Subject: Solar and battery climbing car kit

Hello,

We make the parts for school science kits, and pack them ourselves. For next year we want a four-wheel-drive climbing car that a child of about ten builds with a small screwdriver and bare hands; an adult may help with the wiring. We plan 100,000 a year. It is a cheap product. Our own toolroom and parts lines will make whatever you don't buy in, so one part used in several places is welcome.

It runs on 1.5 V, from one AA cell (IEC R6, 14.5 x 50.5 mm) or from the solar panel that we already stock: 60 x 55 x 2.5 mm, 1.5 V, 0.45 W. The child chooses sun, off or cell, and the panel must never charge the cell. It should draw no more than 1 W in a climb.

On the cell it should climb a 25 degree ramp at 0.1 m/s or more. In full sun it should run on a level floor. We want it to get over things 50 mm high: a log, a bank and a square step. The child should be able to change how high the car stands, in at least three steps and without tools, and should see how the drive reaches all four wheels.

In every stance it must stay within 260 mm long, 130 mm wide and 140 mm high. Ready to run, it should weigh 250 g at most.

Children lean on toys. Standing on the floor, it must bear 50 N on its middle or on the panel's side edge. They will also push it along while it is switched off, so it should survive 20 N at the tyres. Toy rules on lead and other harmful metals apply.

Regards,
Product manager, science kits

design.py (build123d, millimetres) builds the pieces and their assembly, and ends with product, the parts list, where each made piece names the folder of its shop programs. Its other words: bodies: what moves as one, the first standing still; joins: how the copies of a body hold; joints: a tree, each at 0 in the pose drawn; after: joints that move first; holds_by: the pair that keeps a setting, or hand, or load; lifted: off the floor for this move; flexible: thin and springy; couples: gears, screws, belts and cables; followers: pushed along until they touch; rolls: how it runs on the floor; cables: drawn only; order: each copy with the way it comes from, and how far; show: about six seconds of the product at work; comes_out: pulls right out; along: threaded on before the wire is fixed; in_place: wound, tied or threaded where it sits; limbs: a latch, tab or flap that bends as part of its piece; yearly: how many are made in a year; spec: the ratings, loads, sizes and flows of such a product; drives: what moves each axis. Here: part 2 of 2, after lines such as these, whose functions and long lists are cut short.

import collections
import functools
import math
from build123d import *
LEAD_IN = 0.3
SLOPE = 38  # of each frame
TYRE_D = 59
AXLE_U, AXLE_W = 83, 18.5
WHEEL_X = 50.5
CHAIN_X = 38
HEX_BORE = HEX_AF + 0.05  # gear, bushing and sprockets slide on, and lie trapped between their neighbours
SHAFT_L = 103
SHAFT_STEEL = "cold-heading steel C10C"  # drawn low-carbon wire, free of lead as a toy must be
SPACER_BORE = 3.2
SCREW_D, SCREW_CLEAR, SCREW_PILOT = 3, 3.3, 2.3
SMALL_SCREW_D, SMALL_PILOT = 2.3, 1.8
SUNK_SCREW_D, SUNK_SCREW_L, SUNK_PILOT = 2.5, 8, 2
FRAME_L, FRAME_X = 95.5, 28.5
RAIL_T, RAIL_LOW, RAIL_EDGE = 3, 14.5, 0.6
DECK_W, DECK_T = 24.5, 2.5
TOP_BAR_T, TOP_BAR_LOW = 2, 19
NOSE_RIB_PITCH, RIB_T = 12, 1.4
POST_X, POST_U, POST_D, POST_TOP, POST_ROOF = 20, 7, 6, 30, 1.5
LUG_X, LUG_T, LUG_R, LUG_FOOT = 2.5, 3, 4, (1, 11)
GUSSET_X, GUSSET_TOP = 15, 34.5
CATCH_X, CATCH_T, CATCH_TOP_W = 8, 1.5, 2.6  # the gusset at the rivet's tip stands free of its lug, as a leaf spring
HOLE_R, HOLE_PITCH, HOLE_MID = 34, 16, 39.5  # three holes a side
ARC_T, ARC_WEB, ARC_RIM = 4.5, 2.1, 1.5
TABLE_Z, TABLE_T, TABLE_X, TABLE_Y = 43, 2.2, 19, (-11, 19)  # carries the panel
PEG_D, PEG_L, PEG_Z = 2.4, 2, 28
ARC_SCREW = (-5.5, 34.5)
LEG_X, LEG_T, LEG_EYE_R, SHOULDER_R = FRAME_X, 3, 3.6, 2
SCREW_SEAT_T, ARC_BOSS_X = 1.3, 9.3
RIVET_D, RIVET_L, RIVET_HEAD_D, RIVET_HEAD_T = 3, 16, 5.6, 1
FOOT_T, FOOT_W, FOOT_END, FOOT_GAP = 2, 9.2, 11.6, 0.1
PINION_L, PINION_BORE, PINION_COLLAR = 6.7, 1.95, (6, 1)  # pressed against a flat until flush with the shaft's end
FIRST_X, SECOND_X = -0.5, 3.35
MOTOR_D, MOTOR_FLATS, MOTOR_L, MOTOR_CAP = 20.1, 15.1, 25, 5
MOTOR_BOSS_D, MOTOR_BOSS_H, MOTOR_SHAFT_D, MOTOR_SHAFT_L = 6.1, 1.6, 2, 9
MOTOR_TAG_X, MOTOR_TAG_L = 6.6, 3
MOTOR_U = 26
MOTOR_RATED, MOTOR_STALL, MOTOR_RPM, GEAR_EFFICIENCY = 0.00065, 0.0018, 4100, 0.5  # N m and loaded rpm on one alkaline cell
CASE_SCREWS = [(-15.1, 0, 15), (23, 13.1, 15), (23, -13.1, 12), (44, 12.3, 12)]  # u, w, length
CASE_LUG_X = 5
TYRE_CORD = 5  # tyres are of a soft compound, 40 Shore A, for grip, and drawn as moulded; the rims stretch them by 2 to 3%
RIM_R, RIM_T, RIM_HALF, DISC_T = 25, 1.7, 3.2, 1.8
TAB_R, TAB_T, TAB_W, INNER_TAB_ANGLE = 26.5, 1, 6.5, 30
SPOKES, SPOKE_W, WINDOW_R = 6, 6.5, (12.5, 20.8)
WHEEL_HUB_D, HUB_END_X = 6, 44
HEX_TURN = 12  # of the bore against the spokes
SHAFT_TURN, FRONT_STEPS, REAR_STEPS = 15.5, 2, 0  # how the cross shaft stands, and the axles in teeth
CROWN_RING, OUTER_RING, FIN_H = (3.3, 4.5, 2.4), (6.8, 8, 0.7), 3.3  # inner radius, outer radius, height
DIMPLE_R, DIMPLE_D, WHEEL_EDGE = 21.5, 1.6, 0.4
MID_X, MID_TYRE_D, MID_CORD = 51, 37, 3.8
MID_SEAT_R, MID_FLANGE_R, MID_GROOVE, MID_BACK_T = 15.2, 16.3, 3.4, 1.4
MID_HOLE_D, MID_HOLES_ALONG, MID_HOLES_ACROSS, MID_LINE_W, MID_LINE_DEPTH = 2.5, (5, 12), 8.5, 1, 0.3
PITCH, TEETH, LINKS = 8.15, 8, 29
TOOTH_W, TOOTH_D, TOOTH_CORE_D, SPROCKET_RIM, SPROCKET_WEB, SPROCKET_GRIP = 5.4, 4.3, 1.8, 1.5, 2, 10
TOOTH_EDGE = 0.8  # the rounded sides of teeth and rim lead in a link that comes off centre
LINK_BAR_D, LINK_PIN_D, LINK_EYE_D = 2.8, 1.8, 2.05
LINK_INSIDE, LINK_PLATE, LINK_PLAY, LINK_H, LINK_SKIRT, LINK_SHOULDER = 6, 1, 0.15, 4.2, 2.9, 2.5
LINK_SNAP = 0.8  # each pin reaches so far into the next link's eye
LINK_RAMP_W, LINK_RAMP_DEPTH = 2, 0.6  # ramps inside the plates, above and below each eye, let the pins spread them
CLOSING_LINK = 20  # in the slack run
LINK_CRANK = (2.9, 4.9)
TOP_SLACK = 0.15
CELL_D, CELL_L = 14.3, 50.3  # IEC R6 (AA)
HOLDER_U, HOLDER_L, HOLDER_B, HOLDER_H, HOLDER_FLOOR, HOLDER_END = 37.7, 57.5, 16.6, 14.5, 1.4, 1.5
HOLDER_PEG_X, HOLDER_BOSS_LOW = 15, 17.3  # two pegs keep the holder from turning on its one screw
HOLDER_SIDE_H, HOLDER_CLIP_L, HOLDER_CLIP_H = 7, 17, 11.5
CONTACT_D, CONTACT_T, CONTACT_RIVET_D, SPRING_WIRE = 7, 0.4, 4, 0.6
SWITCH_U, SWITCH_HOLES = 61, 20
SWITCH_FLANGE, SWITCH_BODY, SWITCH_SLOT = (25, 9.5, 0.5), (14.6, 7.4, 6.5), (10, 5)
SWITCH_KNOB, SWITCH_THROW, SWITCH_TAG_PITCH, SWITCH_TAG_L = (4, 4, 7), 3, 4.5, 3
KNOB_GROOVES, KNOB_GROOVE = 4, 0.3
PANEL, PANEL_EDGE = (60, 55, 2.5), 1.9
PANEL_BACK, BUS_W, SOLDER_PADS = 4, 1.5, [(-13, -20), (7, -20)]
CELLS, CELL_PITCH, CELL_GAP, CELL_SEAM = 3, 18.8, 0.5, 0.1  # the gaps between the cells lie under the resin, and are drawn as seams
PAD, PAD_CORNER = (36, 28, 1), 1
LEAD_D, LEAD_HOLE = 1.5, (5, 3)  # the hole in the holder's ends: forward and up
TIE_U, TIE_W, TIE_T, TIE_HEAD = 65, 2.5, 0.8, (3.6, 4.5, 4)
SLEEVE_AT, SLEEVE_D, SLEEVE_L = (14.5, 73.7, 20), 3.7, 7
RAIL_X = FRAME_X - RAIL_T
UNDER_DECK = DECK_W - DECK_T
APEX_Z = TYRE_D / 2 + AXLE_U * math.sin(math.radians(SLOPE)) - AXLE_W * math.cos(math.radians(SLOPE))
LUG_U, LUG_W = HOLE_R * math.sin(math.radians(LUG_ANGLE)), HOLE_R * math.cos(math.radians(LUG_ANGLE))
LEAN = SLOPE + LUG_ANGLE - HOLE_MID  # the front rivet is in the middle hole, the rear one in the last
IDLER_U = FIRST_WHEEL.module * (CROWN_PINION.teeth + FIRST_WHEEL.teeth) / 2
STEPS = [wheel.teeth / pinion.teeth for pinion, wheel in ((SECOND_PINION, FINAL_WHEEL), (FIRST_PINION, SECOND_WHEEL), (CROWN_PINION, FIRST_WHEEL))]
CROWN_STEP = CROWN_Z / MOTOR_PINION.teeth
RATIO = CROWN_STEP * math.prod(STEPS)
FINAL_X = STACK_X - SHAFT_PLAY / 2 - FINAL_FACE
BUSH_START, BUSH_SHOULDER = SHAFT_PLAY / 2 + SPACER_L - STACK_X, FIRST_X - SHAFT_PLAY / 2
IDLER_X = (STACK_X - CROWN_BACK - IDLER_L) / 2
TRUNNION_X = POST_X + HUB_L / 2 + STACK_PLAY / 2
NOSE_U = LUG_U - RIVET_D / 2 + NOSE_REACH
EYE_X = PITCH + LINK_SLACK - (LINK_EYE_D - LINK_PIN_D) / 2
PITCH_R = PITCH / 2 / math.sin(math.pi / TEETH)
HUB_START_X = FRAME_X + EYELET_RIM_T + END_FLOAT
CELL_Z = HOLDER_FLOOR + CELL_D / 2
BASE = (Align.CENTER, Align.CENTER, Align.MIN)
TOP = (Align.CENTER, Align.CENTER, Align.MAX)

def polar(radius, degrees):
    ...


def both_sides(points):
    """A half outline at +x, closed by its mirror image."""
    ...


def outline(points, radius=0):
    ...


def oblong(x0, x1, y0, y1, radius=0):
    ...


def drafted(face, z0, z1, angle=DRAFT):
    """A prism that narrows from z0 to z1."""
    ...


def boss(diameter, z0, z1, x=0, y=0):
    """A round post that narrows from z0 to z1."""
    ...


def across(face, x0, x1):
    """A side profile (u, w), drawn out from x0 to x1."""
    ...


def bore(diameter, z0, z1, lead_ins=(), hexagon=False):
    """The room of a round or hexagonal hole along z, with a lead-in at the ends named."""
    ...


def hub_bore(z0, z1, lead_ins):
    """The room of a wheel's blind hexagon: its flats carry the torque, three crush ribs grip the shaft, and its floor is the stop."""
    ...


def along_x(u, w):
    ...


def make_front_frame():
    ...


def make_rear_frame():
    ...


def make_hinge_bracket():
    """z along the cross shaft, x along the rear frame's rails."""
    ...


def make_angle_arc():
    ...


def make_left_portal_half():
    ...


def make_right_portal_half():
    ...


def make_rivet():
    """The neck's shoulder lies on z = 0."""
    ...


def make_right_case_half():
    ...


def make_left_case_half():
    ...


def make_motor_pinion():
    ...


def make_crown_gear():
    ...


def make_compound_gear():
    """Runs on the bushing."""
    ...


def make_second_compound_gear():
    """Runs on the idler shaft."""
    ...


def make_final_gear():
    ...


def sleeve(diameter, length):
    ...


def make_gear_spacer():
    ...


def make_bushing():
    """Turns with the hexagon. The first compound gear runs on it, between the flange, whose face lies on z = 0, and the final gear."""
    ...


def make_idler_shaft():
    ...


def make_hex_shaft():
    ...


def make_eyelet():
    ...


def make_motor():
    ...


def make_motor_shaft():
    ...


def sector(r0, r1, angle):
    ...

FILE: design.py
def make_road_wheel():
    hub_end, floor = HUB_END_X - WHEEL_X, RIM_HALF - DISC_T
    with BuildSketch() as window:
        apex = SPOKE_W / 2 / math.sin(math.pi / SPOKES)
        add(outline([(apex, 0), *[(apex + x, y) for x, y in (polar(RIM_R, -180 / SPOKES), polar(RIM_R, 180 / SPOKES))]]))
        Circle(WINDOW_R[1], mode=Mode.INTERSECT)
        add(oblong(0, WINDOW_R[0], -RIM_R, RIM_R), mode=Mode.SUBTRACT)
        fillet(window.vertices(), 1)
    with BuildPart() as rib:
        with BuildSketch(Plane.XZ):
            add(outline([(2, floor + 0.5), (2, hub_end + 0.5), (WHEEL_HUB_D / 2 + 1, hub_end + 0.5), (RIM_R - 1, floor - 1.5), (RIM_R - 1, floor + 0.5)]))
        extrude(amount=RIB_T, both=True)
        add(drafted(oblong(0, RIM_R, -RIB_T / 2, RIB_T / 2), floor + 0.5, hub_end), mode=Mode.INTERSECT)
    with BuildPart() as fin:
        with BuildSketch(Plane.XZ):
            add(outline([(1.2, RIM_HALF - 0.5), (OUTER_RING[1], RIM_HALF - 0.5), (OUTER_RING[1], RIM_HALF + 1), (CROWN_RING[1], RIM_HALF + FIN_H), (1.6, RIM_HALF + FIN_H)]))
        extrude(amount=0.6, both=True)
    with BuildPart() as part:
        with Locations((0, 0, RIM_HALF)):
            Cylinder(RIM_R, 2 * RIM_HALF, align=TOP)
        add(boss(2 * (RIM_R - RIM_T), -RIM_HALF, floor), mode=Mode.SUBTRACT)
        with BuildSketch(Plane.XY.offset(floor)):
            with PolarLocations(0, SPOKES, 180 / SPOKES):
                add(window.sketch)
        extrude(amount=DISC_T, mode=Mode.SUBTRACT)
        fillet(part.edges().group_by(Axis.Z)[-1], WHEEL_EDGE)
        with BuildSketch(Plane.XY.offset(RIM_HALF)):  # tabs outside and inside take turns, and hold the tyre between them
            with PolarLocations(0, SPOKES):
                add(sector(RIM_R - 1, TAB_R, math.degrees(TAB_W / TAB_R)))
        extrude(amount=-TAB_T)
        with BuildSketch(Plane.XY.offset(-RIM_HALF)):
            with PolarLocations(0, SPOKES, 180 / SPOKES):
                add(sector(RIM_R - 1, TAB_R, INNER_TAB_ANGLE))
        extrude(amount=TAB_T)
        add(boss(WHEEL_HUB_D, floor + 0.5, hub_end))
        with PolarLocations(0, SPOKES):
            add(rib.part)
        with BuildSketch(Plane.XY.offset(RIM_HALF)):
            Circle(CROWN_RING[1])
            Circle(CROWN_RING[0], mode=Mode.SUBTRACT)
        extrude(amount=CROWN_RING[2])
        fillet(part.edges().group_by(Axis.Z)[-1], WHEEL_EDGE)
        with BuildSketch(Plane.XY.offset(RIM_HALF)):
            with PolarLocations(0, 3, 60):
                add(sector(*OUTER_RING[:2], 75))
        extrude(amount=OUTER_RING[2])
        fillet(part.edges(Select.LAST).group_by(Axis.Z)[-1], WHEEL_EDGE)
        with PolarLocations(0, 3):
            add(fin.part)
        with BuildSketch(Plane.XY.offset(RIM_HALF)):
            with PolarLocations(DIMPLE_R, SPOKES):
                Circle(DIMPLE_D / 2)
        extrude(amount=-0.2, mode=Mode.SUBTRACT)
        with Locations(Rot(0, 0, HEX_TURN)):
            add(hub_bore(hub_end, SHAFT_L / 2 - WHEEL_X, (hub_end,)), mode=Mode.SUBTRACT)
    return part.part


def make_middle_wheel():
    face, back, hub_end = MID_GROOVE / 2 + DISC_T, -MID_GROOVE / 2 - MID_BACK_T, HUB_END_X - MID_X
    with BuildPart() as part:
        with Locations((0, 0, face)):
            Cylinder(MID_FLANGE_R, DISC_T, align=TOP)
        fillet(part.edges().group_by(Axis.Z)[-1], 1.4)
        Cylinder(MID_SEAT_R, MID_GROOVE)
        with Locations((0, 0, back)):
            Cylinder(MID_FLANGE_R, MID_BACK_T, align=BASE)
        add(boss(2 * (MID_SEAT_R - RIB_T), back, face - DISC_T), mode=Mode.SUBTRACT)
        add(boss(WHEEL_HUB_D, face - 1, hub_end))
        with Locations(*[(s * r, 0, face) for s in (-1, 1) for r in MID_HOLES_ALONG], *[(0, s * MID_HOLES_ACROSS, face) for s in (-1, 1)]):
            Cylinder(MID_HOLE_D / 2, DISC_T, align=TOP, mode=Mode.SUBTRACT)
        with BuildSketch(Plane.XY.offset(face)):  # shallow lines link the holes
            Rectangle(2 * MID_HOLES_ALONG[1], MID_LINE_W)
            Rectangle(MID_LINE_W, 2 * (MID_SEAT_R - 0.5))
            Circle(MID_HOLE_D)
        extrude(amount=-MID_LINE_DEPTH, mode=Mode.SUBTRACT)
        add(hub_bore(hub_end, SHAFT_L / 2 - MID_X, (hub_end,)), mode=Mode.SUBTRACT)
    return part.part


def make_road_tyre():
    with BuildPart() as part:
        Torus((TYRE_D - TYRE_CORD) / 2, TYRE_CORD / 2)
    return part.part


def make_middle_tyre():
    with BuildPart() as part:
        Torus((MID_TYRE_D - MID_CORD) / 2, MID_CORD / 2)
    return part.part


def make_sprocket():
    """A seat for a link's bar lies on +x."""
    root, tooth_r = PITCH_R - LINK_BAR_D / 2 - 0.05, PITCH_R * math.cos(math.pi / TEETH)
    inner, outer = HUB_START_X - CHAIN_X, HUB_END_X - CHAIN_X
    with BuildPart() as tooth:
        Cylinder(TOOTH_D / 2, TOOTH_W)
        fillet(tooth.edges().filter_by(GeomType.CIRCLE), TOOTH_EDGE)
    with BuildPart() as part:
        Cylinder(root, TOOTH_W)
        fillet(part.edges().filter_by(GeomType.CIRCLE), TOOTH_EDGE)
        with PolarLocations(tooth_r, TEETH, 180 / TEETH):
            add(tooth.part)
            Cylinder(TOOTH_CORE_D / 2, TOOTH_W, mode=Mode.SUBTRACT)
        Cylinder(root - SPROCKET_RIM, TOOTH_W, mode=Mode.SUBTRACT)
        Cylinder(root - SPROCKET_RIM + 0.3, SPROCKET_WEB)
        for end in (inner, outer):
            add(boss(WHEEL_HUB_D, 0, end))
        for end in (inner, outer):  # the hub is hexagonal in the middle and relieved toward its ends
            add(boss(SPACER_BORE + LEAD_IN, end, math.copysign(SPROCKET_GRIP / 2, end)), mode=Mode.SUBTRACT)
        add(bore(HEX_BORE, -SPROCKET_GRIP / 2, SPROCKET_GRIP / 2, (-SPROCKET_GRIP / 2, SPROCKET_GRIP / 2), hexagon=True), mode=Mode.SUBTRACT)
    return part.part


def make_axle_spacer():
    return sleeve(WHEEL_HUB_D, HUB_END_X - HUB_START_X)


def make_chain_link():
    """The bar lies on y; the eyes, along x, snap over the next link's pins. -z faces the sprockets."""
    a, r = LINK_INSIDE / 2, LINK_H / 2
    b = a + LINK_PLATE + LINK_PLAY
    with BuildPart() as plate:
        with BuildSketch(Plane.XZ):
            SlotCenterPoint((PITCH / 2, 0), (PITCH, 0), LINK_H)
            add(oblong(LINK_CRANK[1], PITCH + 0.5, -LINK_SKIRT, LINK_SHOULDER, 0.4))
            with Locations((EYE_X, 0)):
                Circle(LINK_EYE_D / 2, mode=Mode.SUBTRACT)
        extrude(amount=-b - LINK_PLATE)
        with BuildSketch():
            add(outline([(-r, a), (LINK_CRANK[0] + 0.5, a), (LINK_CRANK[1] + 0.5, b), (PITCH + r, b), (PITCH + r, b + LINK_PLATE), (LINK_CRANK[1], b + LINK_PLATE), (LINK_CRANK[0], a + LINK_PLATE), (-r, a + LINK_PLATE)]))
        extrude(amount=LINK_H, both=True, mode=Mode.INTERSECT)
        for s, edge in ((1, LINK_SHOULDER), (-1, LINK_SKIRT)):
            ramp = outline([(b, s * (LINK_EYE_D / 2 + LEAD_IN)), (b + LINK_RAMP_DEPTH, s * edge), (b, s * edge)])
            add(across(ramp, EYE_X - LINK_RAMP_W / 2, EYE_X + LINK_RAMP_W / 2), mode=Mode.SUBTRACT)
    with BuildPart() as part:
        Cylinder(LINK_PIN_D / 2, 2 * (b + LINK_SNAP), rotation=(90, 0, 0))
        chamfer(part.edges().filter_by(GeomType.CIRCLE), LEAD_IN)
        Cylinder(LINK_BAR_D / 2, LINK_INSIDE + LINK_PLATE, rotation=(90, 0, 0))
        add([plate.part, mirror(plate.part, Plane.XZ, mode=Mode.PRIVATE)])
    return part.part


def hanging(start, end, links, side):
    """The pins of a free run from start up to end, bowed to that side."""
    span, low, high = math.dist(start, end), 1e-6, math.pi / links
    for _ in range(50):
        bend = (low + high) / 2
        low, high = (bend, high) if PITCH * math.sin(links * bend / 2) / math.sin(bend / 2) > span else (low, bend)
    heading, pins = math.atan2(end[1] - start[1], end[0] - start[0]) + side * bend * (links - 1) / 2, [start]
    for k in range(links - 1):
        pins.append((pins[-1][0] + PITCH * math.cos(heading - side * k * bend), pins[-1][1] + PITCH * math.sin(heading - side * k * bend)))
    return pins


def chain_pins(apex_turn):
    """A chain's pins (u, w) in their order, and the turn of the axle's sprocket that draws the top run nearly taut."""
    step, wrap, line = 360 / TEETH, TEETH // 2, math.degrees(math.atan2(AXLE_W, AXLE_U))
    on_apex = lambda angle: polar(PITCH_R, angle)
    on_axle = lambda angle: (AXLE_U + polar(PITCH_R, angle)[0], AXLE_W + polar(PITCH_R, angle)[1])
    leaves = apex_turn + step * round((line + 90 - apex_turn) / step)
    top = round(math.dist(on_apex(leaves), on_axle(line + 90)) / PITCH)
    low, high = line + 30, line + 150
    for _ in range(50):
        meets = (low + high) / 2
        low, high = (meets, high) if math.dist(on_apex(leaves), on_axle(meets)) > top * PITCH - TOP_SLACK else (low, meets)
    pins = hanging(on_apex(leaves), on_axle(meets), top, -1) + [on_axle(meets - k * step) for k in range(wrap)]
    pins += hanging(on_axle(meets - 180), on_apex(leaves + 180), LINKS - TEETH - top, 1) + [on_apex(leaves + k * step) for k in range(wrap, 0, -1)]
    return pins, meets


def make_chain():
    """A strand of chain links round the apex sprocket at the origin and the axle's sprocket; one more link closes it."""
    link = make_chain_link().solid()
    return Compound([place * link for k, place in enumerate(LINK_PLACES) if k != CLOSING_LINK])


PINS, AXLE_TURN = chain_pins(SHAFT_TURN)
LINK_PLACES = [Location((*a, 0), (0, 0, math.degrees(math.atan2(b[1] - a[1], b[0] - a[0])))) * Rot(-90, 0, 0) for a, b in zip(PINS, PINS[1:] + PINS[:1])]


# ---------------------------------------------------------------- electrics and screws

def make_holder_tray():
    """Open holder for one AA cell, which lies along x."""
    with BuildPart() as part:
        with BuildSketch(Plane.YZ) as end:
            add(outline(both_sides([(HOLDER_B / 2, 0), (HOLDER_B / 2, HOLDER_SIDE_H + 1), (HOLDER_B / 2 - 1.2, HOLDER_H)])))
            fillet(end.vertices().group_by(Axis.Y)[-1], 3)
        extrude(amount=HOLDER_L / 2, both=True)
        with Locations((0, 0, HOLDER_FLOOR)):
            Box(HOLDER_L - 2 * HOLDER_END, CELL_D + 0.3, CELL_D / 2, align=BASE, mode=Mode.SUBTRACT)
        with Locations(along_x(0, CELL_Z)):
            Cylinder(CELL_D / 2 + 0.15, HOLDER_L - 2 * HOLDER_END, mode=Mode.SUBTRACT)
            Cylinder(CONTACT_RIVET_D / 2 - 0.5, HOLDER_L, mode=Mode.SUBTRACT)
            with Locations((0, 0, -HOLDER_L / 2), (0, 0, HOLDER_L / 2)):
                Cylinder(CONTACT_D / 2, 1, mode=Mode.SUBTRACT)
        with BuildSketch(Plane.XZ):  # low sides, with a clip in the middle
            x = HOLDER_L / 2 - HOLDER_END
            add(outline(both_sides([(x, HOLDER_H + 1), (x, HOLDER_SIDE_H), (HOLDER_CLIP_L / 2 + 1, HOLDER_SIDE_H), (HOLDER_CLIP_L / 2, HOLDER_CLIP_H)])))
        extrude(amount=HOLDER_B, both=True, mode=Mode.SUBTRACT)
        with Locations(along_x(*LEAD_HOLE)):
            Cylinder(LEAD_D / 2 + 0.2, HOLDER_L, mode=Mode.SUBTRACT)
        with Locations((-HOLDER_PEG_X, 0), (HOLDER_PEG_X, 0)):
            Cylinder(PEG_D / 2 + 0.15, HOLDER_FLOOR, align=BASE, mode=Mode.SUBTRACT)
        with Locations((0, 0, HOLDER_FLOOR)):
            CounterSinkHole(SUNK_SCREW_D / 2 + 0.1, SUNK_SCREW_D, HOLDER_FLOOR, counter_sink_angle=90)
    return part.part


def contact(up):
    """A plate on the holder's end wall, held by a brass eyelet, with a tag for its lead; z = 0 is the wall's inner face."""
    tag = (LEAD_HOLE[0], up * (LEAD_HOLE[1] - CELL_Z))
    with BuildPart() as part:
        with BuildSketch():
            Circle(CONTACT_D / 2)
            SlotCenterPoint((tag[0] / 2, tag[1] / 2), tag, 2)
        extrude(amount=CONTACT_T)
        Cylinder(CONTACT_RIVET_D / 2 - 0.5, HOLDER_END, align=TOP)
        with Locations((0, 0, 0.5 - HOLDER_END)):
            Cylinder(CONTACT_RIVET_D / 2, 0.6, align=TOP)
        Cylinder(CONTACT_RIVET_D / 2 - 0.9, 2 * HOLDER_END, align=TOP, mode=Mode.SUBTRACT)
    return part.part


def make_plus_contact():
    return contact(1)


def make_minus_contact():
    room = HOLDER_L - 2 * HOLDER_END - 2 * CONTACT_T - CELL_L
    coil = Helix(pitch=room / 3, height=room, radius=CONTACT_D / 2 - SPRING_WIRE, center=(0, 0, CONTACT_T))  # drawn 0.3 into the cell that it presses
    with BuildPart() as part:
        with BuildSketch(Plane(coil @ 0, z_dir=coil % 0)):
            Circle(SPRING_WIRE / 2)
        sweep(path=coil, is_frenet=True)
        add(contact(-1))
    return part.part


def make_cell():
    with BuildPart() as part:
        Cylinder(CELL_D / 2, CELL_L - 1.2, align=BASE)
        chamfer(part.edges().filter_by(GeomType.CIRCLE), 0.4)
        Cylinder(2.55, CELL_L, align=BASE)
    return part.part


def make_switch_body():
    length, width, thick = SWITCH_FLANGE
    with BuildPart() as part:
        with BuildSketch():
            RectangleRounded(length, width, 1)
            with Locations((-SWITCH_HOLES / 2, 0), (SWITCH_HOLES / 2, 0)):
                Circle(SMALL_SCREW_D / 2 + 0.1, mode=Mode.SUBTRACT)
        extrude(amount=thick)
        with Locations((0, width / 2 - 0.3, thick), (0, 0.3 - width / 2, thick)):  # folded edges
            Box(SWITCH_BODY[0], 0.6, 0.4, align=BASE)
        Box(*SWITCH_BODY, align=TOP)
        with Locations((0, 0, thick)):
            Box(*SWITCH_SLOT, thick, align=TOP, mode=Mode.SUBTRACT)
        Box(SWITCH_SLOT[0] + 3, SWITCH_SLOT[1] + 1, 3, align=TOP, mode=Mode.SUBTRACT)
        with Locations(*[(k * SWITCH_TAG_PITCH, 0, -SWITCH_BODY[2]) for k in (-1, 0, 1)]):
            Box(0.4, 1.8, SWITCH_TAG_L, align=TOP)
    return part.part


def make_switch_slider():
    with BuildPart() as part:
        with Locations((0, 0, -0.05)):
            Box(SWITCH_KNOB[0] + 2.8, SWITCH_SLOT[1] + 0.9, 2.9, align=TOP)
            Box(*SWITCH_KNOB[:2], SWITCH_KNOB[2] + SWITCH_FLANGE[2], align=BASE)
        chamfer(part.edges().group_by(Axis.Z)[-1], LEAD_IN)
        with Locations((0, 0, SWITCH_KNOB[2] + SWITCH_FLANGE[2])):  # grip
            with GridLocations(SWITCH_KNOB[0] / (KNOB_GROOVES + 1), 0, KNOB_GROOVES, 1):
                Box(KNOB_GROOVE, SWITCH_KNOB[1], KNOB_GROOVE, align=TOP, mode=Mode.SUBTRACT)
    return part.part


def bus_bar():
    with BuildPart() as part:
        with Locations((0, 0, PANEL[2])):
            with GridLocations(CELL_PITCH, 0, CELLS, 1):
                Box(CELL_PITCH - CELL_GAP, BUS_W, 0.2, align=TOP)
    return part.part


def make_solar_panel():
    with BuildPart() as part:
        Box(*PANEL, align=BASE)
        fillet(part.edges().group_by(Axis.Z)[-1], PANEL_EDGE)  # the resin runs out at the edges
        add(bus_bar(), mode=Mode.SUBTRACT)
        with Locations((0, 0, PANEL[2])):
            with GridLocations(CELL_PITCH, 0, CELLS - 1, 1):
                Box(CELL_GAP, PANEL[1] - 2 * PANEL_EDGE - 1, CELL_SEAM, align=TOP, mode=Mode.SUBTRACT)
    return part.part


def make_panel_conductors():
    with BuildPart() as part:
        add(bus_bar())
        with Locations(*SOLDER_PADS):
            Cylinder(2, 0.5, align=TOP)
    return part.part


def make_adhesive_pad():
    with BuildPart() as part:
        with BuildSketch():
            RectangleRounded(*PAD[:2], PAD_CORNER)
        extrude(amount=PAD[2])
    return part.part


def make_cable_tie():
    """Drawn round the rail and two leads; x across, y up, as seen along the rail."""
    with BuildPart() as part:
        with BuildSketch():
            add(oblong(RAIL_X - LEAD_D - TIE_T, FRAME_X + TIE_T, RAIL_LOW - TIE_T, DECK_W + TIE_T, TIE_T + 0.1))
            add(oblong(RAIL_X - LEAD_D, FRAME_X, RAIL_LOW, DECK_W), mode=Mode.SUBTRACT)
        extrude(amount=TIE_W / 2, both=True)
        with Locations((RAIL_X + 0.5, RAIL_LOW - 0.2 - TIE_HEAD[0] / 2)):
            Box(TIE_HEAD[1], TIE_HEAD[0], TIE_HEAD[2])
    return part.part


def make_sleeve():
    with BuildPart() as part:
        Cylinder(SLEEVE_D / 2, SLEEVE_L)
        Cylinder(LEAD_D + 0.05, SLEEVE_L, mode=Mode.SUBTRACT)
    return part.part


def tapping_screw(d, length):
    head, high = 1.9 * d, 0.83 * d
    with BuildPart() as part:
        with BuildSketch(Plane.XZ):
            with BuildLine():
                Polyline((head / 2, 0.45 * high), (head / 2, 0), (d / 2, 0), (d / 2, 0.8 * d - length), (0.1 * d, -length), (0, -length), (0, high), (head / 4, high))
                TangentArc((head / 4, high), (head / 2, 0.45 * high), tangent=(1, -0.1))
            make_face()
        revolve(axis=Axis.Z)
        with BuildSketch(Plane.XY.offset(high)):  # cross recess
            Rectangle(d, 0.22 * d)
            Rectangle(0.22 * d, d)
        extrude(amount=-0.6 * high, mode=Mode.SUBTRACT)
    return part.part


def make_frame_screw():
    return tapping_screw(SCREW_D, 8)


def make_short_screw():
    return tapping_screw(SCREW_D, 12)


def make_long_screw():
    return tapping_screw(SCREW_D, 15)


def make_switch_screw():
    return tapping_screw(SMALL_SCREW_D, 5)


def make_holder_screw():
    d, length = SUNK_SCREW_D, SUNK_SCREW_L
    with BuildPart() as part:
        with BuildSketch(Plane.XZ):
            add(outline([(0, 0), (d, 0), (d / 2, -d / 2), (d / 2, 1.2 * d - length), (0.1, -length), (0, -length)]))
        revolve(axis=Axis.Z)
        with BuildSketch():
            Rectangle(d, 0.22 * d)
            Rectangle(0.22 * d, d)
        extrude(amount=-0.4 * d, mode=Mode.SUBTRACT)
    return part.part


# ---------------------------------------------------------------- places

SHAFTWISE = Location(Plane.YZ)  # z along x, x along y
FLIP = Rot(180, 0, 0)
APEX = Pos(0, 0, APEX_Z)
REAR = APEX * Rot(-SLOPE, 0, 0)
FRONT = APEX * Rot(0, 0, 180) * Rot(-SLOPE, 0, 0)
PORTAL = APEX * Rot(LEAN, 0, 0)
ADJUSTER = PORTAL * SHAFTWISE
GEARBOX = FRONT * SHAFTWISE
HINGE = REAR * SHAFTWISE
IDLER = GEARBOX * Pos(IDLER_U, 0)
MOTOR = GEARBOX * Location(Plane((MOTOR_U, 0, 0), x_dir=(0, 0, -1), z_dir=(-1, 0, 0)))
HOLDER = FRONT * Pos(0, HOLDER_U, DECK_W)
SWITCH = FRONT * Pos(0, SWITCH_U, DECK_W)
PANEL_PLACE = PORTAL * Pos(0, PANEL_BACK, TABLE_Z + PAD[2])
SHAFT = GEARBOX * Rot(0, 0, SHAFT_TURN)
GEAR_TURNS = [SHAFT_TURN * math.prod(-step for step in STEPS[:k]) for k in (1, 2, 3)]  # second compound gear, first, crown
ROTOR = MOTOR * Rot(0, 0, -GEAR_TURNS[2] * CROWN_STEP)
FRONT_AXLE = GEARBOX * Pos(AXLE_U, AXLE_W) * Rot(0, 0, AXLE_TURN + FRONT_STEPS * 360 / TEETH)
REAR_AXLE = HINGE * Pos(AXLE_U, AXLE_W) * Rot(0, 0, AXLE_TURN + REAR_STEPS * 360 / TEETH)
REAR_SPROCKET_TURN = next(turn for turn in range(0, 360, 60) if (180 + 2 * SLOPE + turn - 2 * SHAFT_TURN) % (360 / TEETH) == 0)  # on the hexagon
AXLES = (FRONT_AXLE, REAR_AXLE)
SIDES = (Location(), FLIP)


def at(place, x=0, y=0, z=0):
    return [round(v, 3) for v in (place * Pos(x, y, z)).position]


def way(place, x, y, z):
    return [round(v, 5) for v in (place * Pos(x, y, z)).position - place.position]


if __name__ == "__main__":
    eyelet, shaft, sprocket, chain = make_eyelet(), make_hex_shaft(), make_sprocket(), make_chain()
    road_wheel, road_tyre, middle_wheel, middle_tyre = make_road_wheel(), make_road_tyre(), make_middle_wheel(), make_middle_tyre()
    bracket, link, spacer, rivet = make_hinge_bracket(), make_chain_link(), make_axle_spacer(), make_rivet()
    frame_screw, short_screw, long_screw, switch_screw = make_frame_screw(), make_short_screw(), make_long_screw(), make_switch_screw()
    cell_axis = HOLDER * along_x(0, CELL_Z)
    assembly = Compound(children=[
        FRONT * make_front_frame(),  # Front frame-1
        REAR * make_rear_frame(),  # Rear frame-1
        *[HINGE * Pos(0, 0, s * POST_X) * bracket for s in (1, -1)],  # Hinge bracket
        GEARBOX * make_right_case_half(),  # Right case half-1
        GEARBOX * make_left_case_half(),  # Left case half-1
        MOTOR * make_motor(),  # Motor-1
        ROTOR * make_motor_shaft(),  # Motor shaft-1
        ROTOR * Pos(0, 0, MOTOR_SHAFT_L - PINION_L) * make_motor_pinion(),  # Motor pinion-1
        IDLER * Pos(0, 0, IDLER_X) * make_idler_shaft(),  # Idler shaft-1
        IDLER * Rot(0, 0, GEAR_TURNS[2]) * make_crown_gear(),  # Crown gear-1
        GEARBOX * Pos(0, 0, FIRST_X) * Rot(0, 0, GEAR_TURNS[1]) * make_compound_gear(),  # Compound gear-1
        IDLER * Pos(0, 0, SECOND_X) * Rot(0, 0, GEAR_TURNS[0]) * make_second_compound_gear(),  # Second compound gear-1
        SHAFT * Pos(0, 0, FINAL_X) * make_final_gear(),  # Final gear-1
        SHAFT * Pos(0, 0, BUSH_SHOULDER) * make_bushing(),  # Bushing-1
        SHAFT * Pos(0, 0, BUSH_START) * FLIP * make_gear_spacer(),  # Gear spacer-1
        SHAFT * shaft,  # Cross shaft-1
        *[axle * shaft for axle in AXLES],  # Axle
        *[GEARBOX * side * Pos(0, 0, TRUNNION_X) * eyelet for side in SIDES],  # Eyelet
        *[ADJUSTER * side * Pos(0, 0, LEG_X) * eyelet for side in SIDES],  # Eyelet
        *[axle * side * Pos(0, 0, FRAME_X - 0.04) * eyelet for axle in AXLES for side in SIDES],  # Eyelet
        SHAFT * Pos(0, 0, CHAIN_X) * sprocket,  # Sprocket-1
        SHAFT * FLIP * Pos(0, 0, CHAIN_X) * Rot(0, 0, REAR_SPROCKET_TURN) * sprocket,  # Sprocket-2
        *[axle * Pos(0, 0, CHAIN_X) * sprocket for axle in AXLES],  # Sprocket
        *[axle * FLIP * Pos(0, 0, HUB_START_X) * spacer for axle in AXLES],  # Axle spacer
        *[axle * side * Pos(0, 0, WHEEL_X) * Rot(0, 0, -HEX_TURN) * road_wheel for axle in AXLES for side in SIDES],  # Road wheel
        *[axle * side * Pos(0, 0, WHEEL_X) * road_tyre for axle in AXLES for side in SIDES],  # Road tyre
        *[SHAFT * side * Pos(0, 0, MID_X) * Rot(0, 0, 120) * middle_wheel for side in SIDES],  # Middle wheel
        *[GEARBOX * side * Pos(0, 0, MID_X) * middle_tyre for side in SIDES],  # Middle tyre
        *[place * Pos(0, 0, CHAIN_X) * chain for place in (GEARBOX, HINGE)],  # Chain
        *[place * Pos(0, 0, CHAIN_X) * LINK_PLACES[CLOSING_LINK] * link for place in (GEARBOX, HINGE)],  # Chain link
        ADJUSTER * make_angle_arc(),  # Angle arc-1
        ADJUSTER * make_left_portal_half(),  # Left portal half-1
        ADJUSTER * make_right_portal_half(),  # Right portal half-1
        GEARBOX * Pos(LUG_U, LUG_W, LUG_X + LUG_T) * rivet,  # Rivet-1
        HINGE * Pos(LUG_U, LUG_W, -LUG_X - LUG_T) * FLIP * rivet,  # Rivet-2
        PORTAL * Pos(0, sum(TABLE_Y) / 2, TABLE_Z) * make_adhesive_pad(),  # Adhesive pad-1
        PANEL_PLACE * make_solar_panel(),  # Solar panel-1
        PANEL_PLACE * make_panel_conductors(),  # Panel conductors-1
        HOLDER * make_holder_tray(),  # Holder tray-1
        cell_axis * Pos(0, 0, HOLDER_END - HOLDER_L / 2) * make_plus_contact(),  # Plus contact-1
        cell_axis * FLIP * Pos(0, 0, HOLDER_END - HOLDER_L / 2) * make_minus_contact(),  # Minus contact-1
        cell_axis * Pos(0, 0, HOLDER_END + CONTACT_T + CELL_L - HOLDER_L / 2) * FLIP * make_cell(),  # Cell-1
        SWITCH * make_switch_body(),  # Switch body-1
        SWITCH * Pos(SWITCH_THROW, 0) * make_switch_slider(),  # Switch slider-1
        *[place * Pos(s * POST_X, POST_U, UNDER_DECK - FOOT_T) * FLIP * frame_screw for place in (FRONT, REAR) for s in (1, -1)],  # Frame screw
        *[GEARBOX * Pos(u, w, CASE_LUG_X) * long_screw for u, w, length in CASE_SCREWS if length == 15],  # Long screw
        *[GEARBOX * Pos(u, w, CASE_LUG_X) * short_screw for u, w, length in CASE_SCREWS if length == 12],  # Short screw
        ADJUSTER * Pos(*ARC_SCREW, ARC_T / 2 + SCREW_SEAT_T) * short_screw,  # Short screw-3
        *[SWITCH * Pos(s * SWITCH_HOLES / 2, 0, SWITCH_FLANGE[2]) * switch_screw for s in (1, -1)],  # Switch screw
        HOLDER * Pos(0, 0, HOLDER_FLOOR) * make_holder_screw(),  # Holder screw-1
        FRONT * Location(Plane((0, TIE_U, 0), x_dir=(-1, 0, 0), z_dir=(0, 1, 0))) * make_cable_tie(),  # Cable tie-1
        FRONT * along_x(*SLEEVE_AT[1:]) * Pos(0, 0, -SLEEVE_AT[0]) * make_sleeve(),  # Sleeve-1
    ])


def moulded(name, material, colour):
    return {name: {"folder": name.lower().replace(" ", "_"), "material": material, "finish": colour}}


def copies(name, first, last):
    return [f"{name}-{k}" for k in range(first, last + 1)]


def put(what, side, travel=40):
    return {"put": [what] if isinstance(what, str) else what, "from": side, "travel": travel}


X, MINUS_X, FRONT_UP, PORTAL_UP = [1, 0, 0], [-1, 0, 0], way(FRONT, 0, 0, 1), way(PORTAL, 0, 0, 1)
WHEELS = [("Middle", 1, MINUS_X), ("Middle", 2, X), ("Road", 1, MINUS_X), ("Road", 2, X), ("Road", 3, X), ("Road", 4, MINUS_X)]

def catch(name, copy, place, side):
    """The leaf that keeps a rivet in bends about its foot on the deck."""
    x0, x1 = sorted((side * (CATCH_X - CATCH_TOP_W / 2 - 0.3), side * (GUSSET_X + 0.3)))
    box = [[x0, 0, DECK_W + 0.1], [x1, NOSE_U + 0.5, GUSSET_TOP + 1]]
    return {"name": name, "of": copy, "box": box, "at": at(place, side * CATCH_X, TOP_BAR_T - CATCH_T / 2, DECK_W), "axis": way(place, 1, 0, 0), "range": [0, 3.5]}


def deck(x, u, w):
    """A point by the front frame; x is toward the car's left."""
    return at(FRONT, -x, u, w)


def lead(colour, points, start, end, from_panel=None):
    through = [["front", deck(*point)] for point in points]
    through[-1].append(way(FRONT, -end[0], *end[1:]))
    if from_panel:
        through.insert(0, ["adjuster", at(PANEL_PLACE, *from_panel, -0.5), way(PANEL_PLACE, *start)])
    else:
        through[0].append(way(FRONT, -start[0], *start[1:]))
    return {"d": LEAD_D, "finish": f"{colour} plastic", "through": through}


def from_holder(side):
    u, w, x = HOLDER_U + LEAD_HOLE[0], DECK_W + LEAD_HOLE[1], HOLDER_L / 2
    return [(side * (x - HOLDER_END), u, w), (side * x, u, w), (side * (x + 3), u + 1.3, w), (side * (x + 4.3), u + 4.5, w + 0.3)]


def to_sleeve(rise):
    x, u, w = SLEEVE_AT
    return [(RAIL_X - LEAD_D / 2, TIE_U - 1.5, w + 1.5 + rise), (RAIL_X - LEAD_D / 2, TIE_U + 2, w + 1.5 + rise), (x + 8.5, u - 2, w + 0.6 + rise), (x + 4, u, w + rise), (x - 3, u, w + rise)]


TAG_U, TAG_W, MOTOR_END = SWITCH_U - 0.9, DECK_W - SWITCH_BODY[2] - SWITCH_TAG_L / 2, MOTOR_U + MOTOR_L + MOTOR_TAG_L
WHITE, BLACK = "white plastic", "black plastic"
MOTOR_UNIT = "small brushed DC motor 130, low-current solar winding, 1.5 V, 6500 rpm and 0.08 A free, 1.1 A stalled, knurled shaft"  # the knurl, which holds the pinion, is drawn smooth
HOLDER_UNIT = "battery holder 1 x AA, 57.5 x 16.6 x 14.5, leads, 1.5 V"
SWITCH_UNIT = "slide switch SPDT on-off-on, flange 25 x 9.5, 3 mm travel, 3 A"
PANEL_UNIT = "small solar panel 1.5 V 0.45 W, 60 x 55 x 2.5, epoxy"

product = {
    "name": "Solar four-wheel-drive climbing car kit",
    "yearly": 100000,
    "pieces": {
        **{k: v for name in ("Front frame", "Rear frame", "Hinge bracket", "Angle arc", "Left portal half", "Right portal half", "Road wheel", "Sprocket", "Axle spacer") for k, v in moulded(name, "ABS", WHITE).items()},
        **{k: v for name in ("Right case half", "Left case half", "Middle wheel") for k, v in moulded(name, "ABS", BLACK).items()},
        **{k: v for name in ("Motor pinion", "Crown gear", "Compound gear", "Second compound gear", "Final gear", "Gear spacer") for k, v in moulded(name, "acetal (POM)", WHITE).items()},
        **moulded("Bushing", "PA6", WHITE),
        **moulded("Chain link", "acetal (POM)", BLACK),
        **moulded("Road tyre", "rubber NR", "black rubber"),
        **moulded("Middle tyre", "rubber NR", "black rubber"),
        "Axle": {"folder": "axle", "material": SHAFT_STEEL, "finish": "nickel"},
        "Cross shaft": {"folder": "cross_shaft", "material": SHAFT_STEEL, "finish": "copper"},
        "Rivet": {"folder": "rivet", "material": "cold-heading steel C10C", "finish": "nickel"},
        "Adhesive pad": {"folder": "adhesive_pad", "material": "foam", "finish": "white foam"},
        "Idler shaft": {"bought": "ISO2338 3x28"},
        "Eyelet": {"bought": "bearing eyelet 3.5 x 3.5, rim 5.5, nickel-plated brass", "material": "brass", "finish": "nickel", "grams": 0.1},
        "Motor": {"bought": MOTOR_UNIT, "material": "steel", "finish": "zinc steel", "grams": 16.6},
        "Motor shaft": {"bought": MOTOR_UNIT, "material": "steel", "finish": "steel", "grams": 0.27},
        "Solar panel": {"bought": PANEL_UNIT, "material": "fibreglass and epoxy", "finish": "#1b1b24 plastic", "grams": 13},
        "Panel conductors": {"bought": PANEL_UNIT, "material": "tinned copper", "finish": "tinned", "grams": 0.2},
        "Holder tray": {"bought": HOLDER_UNIT, "material": "PP", "finish": BLACK, "grams": 3},
        "Plus contact": {"bought": HOLDER_UNIT, "material": "brass", "finish": "brass", "grams": 0.2},
        "Minus contact": {"bought": HOLDER_UNIT, "material": "spring steel, nickel plated", "finish": "nickel", "grams": 0.3, "flexible": True},
        "Cell": {"bought": "CELL AA", "finish": "#58b45c paint", "grams": 23},
        "Switch body": {"bought": SWITCH_UNIT, "material": "steel", "finish": "nickel", "grams": 2.2},
        "Switch slider": {"bought": SWITCH_UNIT, "material": "pom", "finish": BLACK, "grams": 0.3},
        "Chain": {"bought": "strand of 28 chain links, pitch 8.15, 6 inside, snapped together", "material": "acetal (POM)", "finish": BLACK, "grams": 5.6},  # all 58 links come from the Chain link's mould; the 28 that each closing link joins are listed as one ready strand
        "Cable tie": {"bought": "cable tie 2.5 x 100, nylon, 80 N", "material": "pa66", "finish": "natural white nylon", "grams": 0.2, "flexible": True},
        "Sleeve": {"bought": "silicone sleeving 3.1 x 3.7", "material": "silicone", "finish": "#2fa98a rubber", "grams": 0.03},
        "Frame screw": {"bought": "TAPPING 3x8"},
        "Short screw": {"bought": "TAPPING 3x12"},
        "Long screw": {"bought": "TAPPING 3x15"},
        "Switch screw": {"bought": "TAPPING 2.3x5"},
        "Holder screw": {"bought": "WOOD 2.5x8"},
    },
    "bodies": {  # the spacers lie loose between their neighbours, and are counted with their shafts
        "front": [],
        "rotor": ["Motor shaft-1", "Motor pinion-1"],
        "crown": ["Crown gear-1"],
        "first gear": ["Compound gear-1"],
        "second gear": ["Second compound gear-1"],
        "cross shaft": ["Cross shaft-1", "Final gear-1", "Bushing-1", "Gear spacer-1", "Sprocket-1", "Sprocket-2", *copies("Middle wheel", 1, 2), *copies("Middle tyre", 1, 2)],
        "front axle": ["Axle-1", "Sprocket-3", "Axle spacer-1", *copies("Road wheel", 1, 2), *copies("Road tyre", 1, 2)],
        "rear axle": ["Axle-2", "Sprocket-4", "Axle spacer-2", *copies("Road wheel", 3, 4), *copies("Road tyre", 3, 4)],
        "adjuster": ["Angle arc-1", "Left portal half-1", "Right portal half-1", *copies("Eyelet", 3, 4), "Short screw-3", "Adhesive pad-1", "Solar panel-1", "Panel conductors-1"],
        "rear": ["Rear frame-1", *copies("Hinge bracket", 1, 2), *copies("Frame screw", 3, 4), *copies("Eyelet", 7, 8), "Chain-2", "Chain link-2"],
        "front rivet": ["Rivet-1"],
        "rear rivet": ["Rivet-2"],
        "slider": ["Switch slider-1"],
    },
    "joins": [
        *[[f"Eyelet-{k + 1}", seat, "press"] for k, seat in enumerate(["Right case half-1", "Left case half-1", "Left portal half-1", "Right portal half-1", *2 * ["Front frame-1"], *2 * ["Rear frame-1"]])],  # each rim is also trapped by the hub beside it
        ["Motor pinion-1", "Motor shaft-1", "press"],
        *[[hub, "Cross shaft-1", "press"] for hub in copies("Middle wheel", 1, 2)],
        *[[hub, f"Axle-{k}", "press"] for k in (1, 2) for hub in copies("Road wheel", 2 * k - 1, 2 * k)],
        *[[f"Chain link-{k}", f"Chain-{k}", "snap"] for k in (1, 2)],
        *[[f"{kind} tyre-{k}", f"{kind} wheel-{k}", "press"] for kind, count in (("Road", 4), ("Middle", 2)) for k in range(1, count + 1)],
        ["Cable tie-1", "Front frame-1", "tie"],
        ["Adhesive pad-1", "Angle arc-1", "glue"],
        ["Solar panel-1", "Adhesive pad-1", "glue"],  # the pad's own adhesive
        ["Cell-1", "Holder tray-1", "snap"],  # between the holder's clips; it is levered out by hand
    ],
    "joints": [
        {"name": "drive", "type": "hinge", "on": "front", "moves": "cross shaft", "at": at(APEX), "axis": X},
        {"name": "second gear", "type": "hinge", "on": "front", "moves": "second gear", "at": at(IDLER), "axis": X},
        {"name": "first gear", "type": "hinge", "on": "front", "moves": "first gear", "at": at(APEX), "axis": X},
        {"name": "crown", "type": "hinge", "on": "front", "moves": "crown", "at": at(IDLER), "axis": X},
        {"name": "rotor", "type": "hinge", "on": "front", "moves": "rotor", "at": at(MOTOR), "axis": way(MOTOR, 0, 0, 1)},
        {"name": "front axle", "type": "hinge", "on": "front", "moves": "front axle", "at": at(FRONT_AXLE), "axis": X},
        # The rivets slide freely in the lugs, and each frame's catch keeps its own in
        # The two hinges turn freely with their rivet out, and lock only at the arc's three holes
        {"name": "front rivet", "type": "slide", "on": "front", "moves": "front rivet", "at": at(GEARBOX, LUG_U, LUG_W), "axis": MINUS_X, "range": [0, RIVET_L], "comes_out": True, "holds_by": ["Rivet-1", "front catch"]},
        {"name": "adjuster", "type": "hinge", "on": "front", "moves": "adjuster", "at": at(APEX), "axis": X, "range": [-HOLE_PITCH, HOLE_PITCH], "after": {"front rivet": RIVET_L}, "holds_by": ["Rivet-1", "Angle arc-1"], "lifted": True},
        {"name": "chassis angle", "type": "hinge", "on": "adjuster", "moves": "rear", "at": at(APEX), "axis": X, "range": [0, 2 * HOLE_PITCH], "after": {"rear rivet": RIVET_L}, "holds_by": ["Rivet-2", "Angle arc-1"], "lifted": True},
        {"name": "rear rivet", "type": "slide", "on": "rear", "moves": "rear rivet", "at": at(HINGE, LUG_U, LUG_W), "axis": MINUS_X, "range": [0, RIVET_L], "comes_out": True, "holds_by": ["Rivet-2", "rear catch"]},
        {"name": "rear axle", "type": "hinge", "on": "rear", "moves": "rear axle", "at": at(REAR_AXLE), "axis": X},
        {"name": "switch", "type": "slide", "on": "front", "moves": "slider", "at": at(SWITCH), "axis": X, "range": [0, 2 * SWITCH_THROW], "holds_by": ["Switch slider-1", "Switch body-1"]},
    ],
    "limbs": [catch("front catch", "Front frame-1", FRONT, -1), catch("rear catch", "Rear frame-1", REAR, 1)],
    "followers": [
        {"joint": "front catch", "between": ["Front frame-1", "Rivet-1"], "toward": -1},
        {"joint": "rear catch", "between": ["Rear frame-1", "Rivet-2"], "toward": -1},
    ],
    "couples": [
        {"follows": "second gear", "drive": "drive", "ratio": -STEPS[0], "between": ["Second compound gear-1", "Final gear-1"]},
        {"follows": "first gear", "drive": "second gear", "ratio": -STEPS[1], "between": ["Compound gear-1", "Second compound gear-1"]},
        {"follows": "crown", "drive": "first gear", "ratio": -STEPS[2], "between": ["Crown gear-1", "Compound gear-1"]},
        {"follows": "rotor", "drive": "crown", "ratio": CROWN_STEP, "between": ["Motor pinion-1", "Crown gear-1"]},
        {"follows": "front axle", "drive": "drive", "between": ["Sprocket-3", "Sprocket-1"], "belt": "Chain-1"},
        {"follows": "rear axle", "drive": "drive", "between": ["Sprocket-4", "Sprocket-2"], "belt": "Chain-2"},
    ],
    "drives": [{"joint": "drive", "by": ["Motor-1", "Motor shaft-1"], "rated": round(MOTOR_RATED * RATIO * GEAR_EFFICIENCY, 3), "peak": round(MOTOR_STALL * RATIO * GEAR_EFFICIENCY, 3), "speed": round(6 * MOTOR_RPM / RATIO)}],
    "rolls": {"along": [0, -1, 0], "wheels": [["front axle", "Road tyre-1"], ["rear axle", "Road tyre-3"]], "driven_by": "front axle"},  # both axles drive, at the same speed
    # Rails: the AA cell, 1.5 V, 0.4 A in a climb and 0.96 A stalled; the panel, 1.5 V, 0.3 A in full sun.
    # The motor gives 2 mN m an ampere above 0.08 A: level ground takes 0.11 A, or 40% of full sun, and full sun climbs 20 degrees.
    # The slide switch gives the motor the panel (as drawn), nothing (stop) or the cell, so the panel never charges the cell.
    # There is no driver, brake, sensor or fuse; the leads are 24 AWG and bear the stall current.
    # Two leads are twisted together in the sleeve, and drawn side by side
    "cables": [
        lead("red", [*from_holder(1), (30.5, 51.5, 28), (25, 54.3, 26.3), (19.5, 55.5, 22.5), (14, 55.6, 18.5), (8.8, 55.7, TAG_W), (5.7, 57, TAG_W), (SWITCH_TAG_PITCH, TAG_U, TAG_W)], (1, 0, 0), (0, 1, 0)),  # cell plus to the switch
        lead("black", [*from_holder(-1), (-30.3, 52.5, 28.3), (-26, 57.3, 26.8), (-22.5, 60.2, 22.5), (-19.5, 61.5, 15), (-15, 61.5, 7), (-9, 59, 0.5), (-MOTOR_TAG_X, MOTOR_END, -0.6)], (-1, 0, 0), (0, -1, 0)),  # cell minus to the motor
        lead("red", [(0, TAG_U, TAG_W), (1, 56, 16), (5, 53.5, 15.5), (12, 53.5, 16), (19, 55.8, 19), (23.3, 59.5, 21.3), *to_sleeve(LEAD_D / 2)], (0, -1, 0), (-1, 0, 0)),  # switch common to the twisted joint
        lead("green", [(MOTOR_TAG_X, MOTOR_END, 0), (8.5, 58, 1.5), (14, 58.5, 7), (19.5, 58, 13.5), (23.3, 59.7, 18.3), *to_sleeve(-LEAD_D / 2)], (0, 1, 0), (-1, 0, 0)),  # motor plus to the twisted joint
        lead("yellow", [(-11.5, -1, 42), (-4.4, 4.9, 42.4), (5, 9.8, 42.3), (12, 11.3, 40.5), (17.2, 13.4, 36.4), (20.3, 17.2, 30), (22, 22.5, 23.5), (21.5, 29, 19), (18, 37, 17.8), (9, 46, 17.8), (0, 50.3, 17.8), (-4, 55, 17), (-SWITCH_TAG_PITCH, TAG_U, TAG_W)], (0, -0.3, -1), (0, 1, 0), SOLDER_PADS[0]),  # panel plus to the switch
        lead("blue", [(7, 0.2, 44.5), (9.3, 8.7, 45.3), (13.1, 15.2, 42.2), (16.9, 20.3, 35.7), (19, 23.5, 28), (19, 27, 20.5), (16, 32, 16), (12.5, 39, 14.2), (9.5, 47, 13), (4.5, 52.5, 11.8), (-0.5, 57, 9.3), (-3.5, 59.8, 5), (-5.8, 58, 1.3), (-MOTOR_TAG_X, MOTOR_END, 0.7)], (0, -0.6, -1), (0, -1, 0), SOLDER_PADS[1]),  # panel minus to the motor
    ],
    "order": [
        {"put": ["Left case half-1"]},
        put("Eyelet-2", X),
        put("Idler shaft-1", MINUS_X),
        put("Cross shaft-1", MINUS_X, 90),
        put("Gear spacer-1", MINUS_X, 70),
        put("Crown gear-1", MINUS_X),
        {"group": "motor", "steps": [{"put": ["Motor-1", "Motor shaft-1"]}, put("Motor pinion-1", way(MOTOR, 0, 0, 1))]},
        put("@motor", MINUS_X),
        *[put(copy, MINUS_X, 70) for copy in ("Bushing-1", "Compound gear-1", "Second compound gear-1", "Final gear-1")],
        {"group": "case lid", "steps": [{"put": ["Right case half-1"]}, put("Eyelet-1", MINUS_X)]},
        put("@case lid", MINUS_X, 70),
        put([*copies("Long screw", 1, 2), *copies("Short screw", 1, 2)], MINUS_X),
        {"group": "front frame", "steps": [{"put": ["Front frame-1"]}, put("Eyelet-5", MINUS_X), put("Eyelet-6", X)]},
        put("@front frame", FRONT_UP),
        put(copies("Frame screw", 1, 2), way(FRONT, 0, 0, -1)),
        put("Hinge bracket-1", X),
        put("Hinge bracket-2", MINUS_X),
        {"group": "rear frame", "steps": [{"put": ["Rear frame-1"]}, put("Eyelet-7", X), put("Eyelet-8", MINUS_X)]},
        put("@rear frame", way(REAR, 0, 0, 1)),
        put(copies("Frame screw", 3, 4), way(REAR, 0, 0, -1)),
        put(["Switch body-1", "Switch slider-1"], FRONT_UP),
        put(copies("Switch screw", 1, 2), FRONT_UP),
        put(["Holder tray-1", "Plus contact-1", "Minus contact-1"], FRONT_UP),
        put("Holder screw-1", FRONT_UP),
        put("Angle arc-1", PORTAL_UP),
        put(copies("Rivet", 1, 2), MINUS_X),
        {"group": "left portal", "steps": [{"put": ["Left portal half-1"]}, put("Eyelet-3", X)]},
        put("@left portal", X, 60),
        {"group": "right portal", "steps": [{"put": ["Right portal half-1"]}, put("Eyelet-4", MINUS_X)]},
        put("@right portal", MINUS_X, 60),
        put("Short screw-3", X),
        put(copies("Axle", 1, 2), X, 90),
        put(["Sprocket-1", "Sprocket-3", "Axle spacer-2"], MINUS_X),
        put(["Sprocket-2", "Sprocket-4", "Axle spacer-1"], X),
        {"put": copies("Chain", 1, 2), "in_place": "opened"},
        *[put(f"Chain link-{k}", way(place * LINK_PLACES[CLOSING_LINK], 0, 0, 1), 10) for k, place in ((1, GEARBOX), (2, HINGE))],
        *[step for kind, k, side in WHEELS for step in (
            {"group": f"{kind} wheel {k}", "steps": [{"put": [f"{kind} wheel-{k}"]}, put(f"{kind} tyre-{k}", side)]},
            put(f"@{kind} wheel {k}", side))],
        put("Adhesive pad-1", PORTAL_UP),
        put(["Solar panel-1", "Panel conductors-1"], PORTAL_UP),
        {"put": ["Sleeve-1"], "in_place": "threaded"},
        {"put": ["Cable tie-1"], "in_place": "tied"},
        put("Cell-1", FRONT_UP),
    ],
    "show": [
        {"move": {"switch": 2 * SWITCH_THROW}, "seconds": 0.4},
        {"move": {"drive": 720}, "seconds": 3.2, "steady": True},
        {"move": {"switch": SWITCH_THROW, "front rivet": RIVET_L, "rear rivet": RIVET_L}, "seconds": 0.5},
        {"move": {"adjuster": HOLE_PITCH, "chassis angle": 2 * HOLE_PITCH}, "seconds": 1},
        {"move": {"adjuster": 0, "chassis angle": 0}, "seconds": 1},
        {"move": {"front rivet": 0, "rear rivet": 0}, "seconds": 0.5},
    ],
    "spec": {
        "size": [115, 215, None],  # the height goes with the setting: 78, 101 or 123
        "grams": 185,
        "volts": 1.5,
        "watts": 1,
        "loads": [  # a child leans on the car, in the middle or on the panel's edge
            {"on": "Angle arc-1", "newtons": 50, "way": [0, 0, -1], "at": at(PORTAL, 0, 0, TABLE_Z)},
            {"on": "Solar panel-1", "newtons": 50, "way": [0, 0, -1], "at": at(PANEL_PLACE, PANEL[0] / 2 - PANEL_EDGE, 0, PANEL[2])},
        ],
    },
}
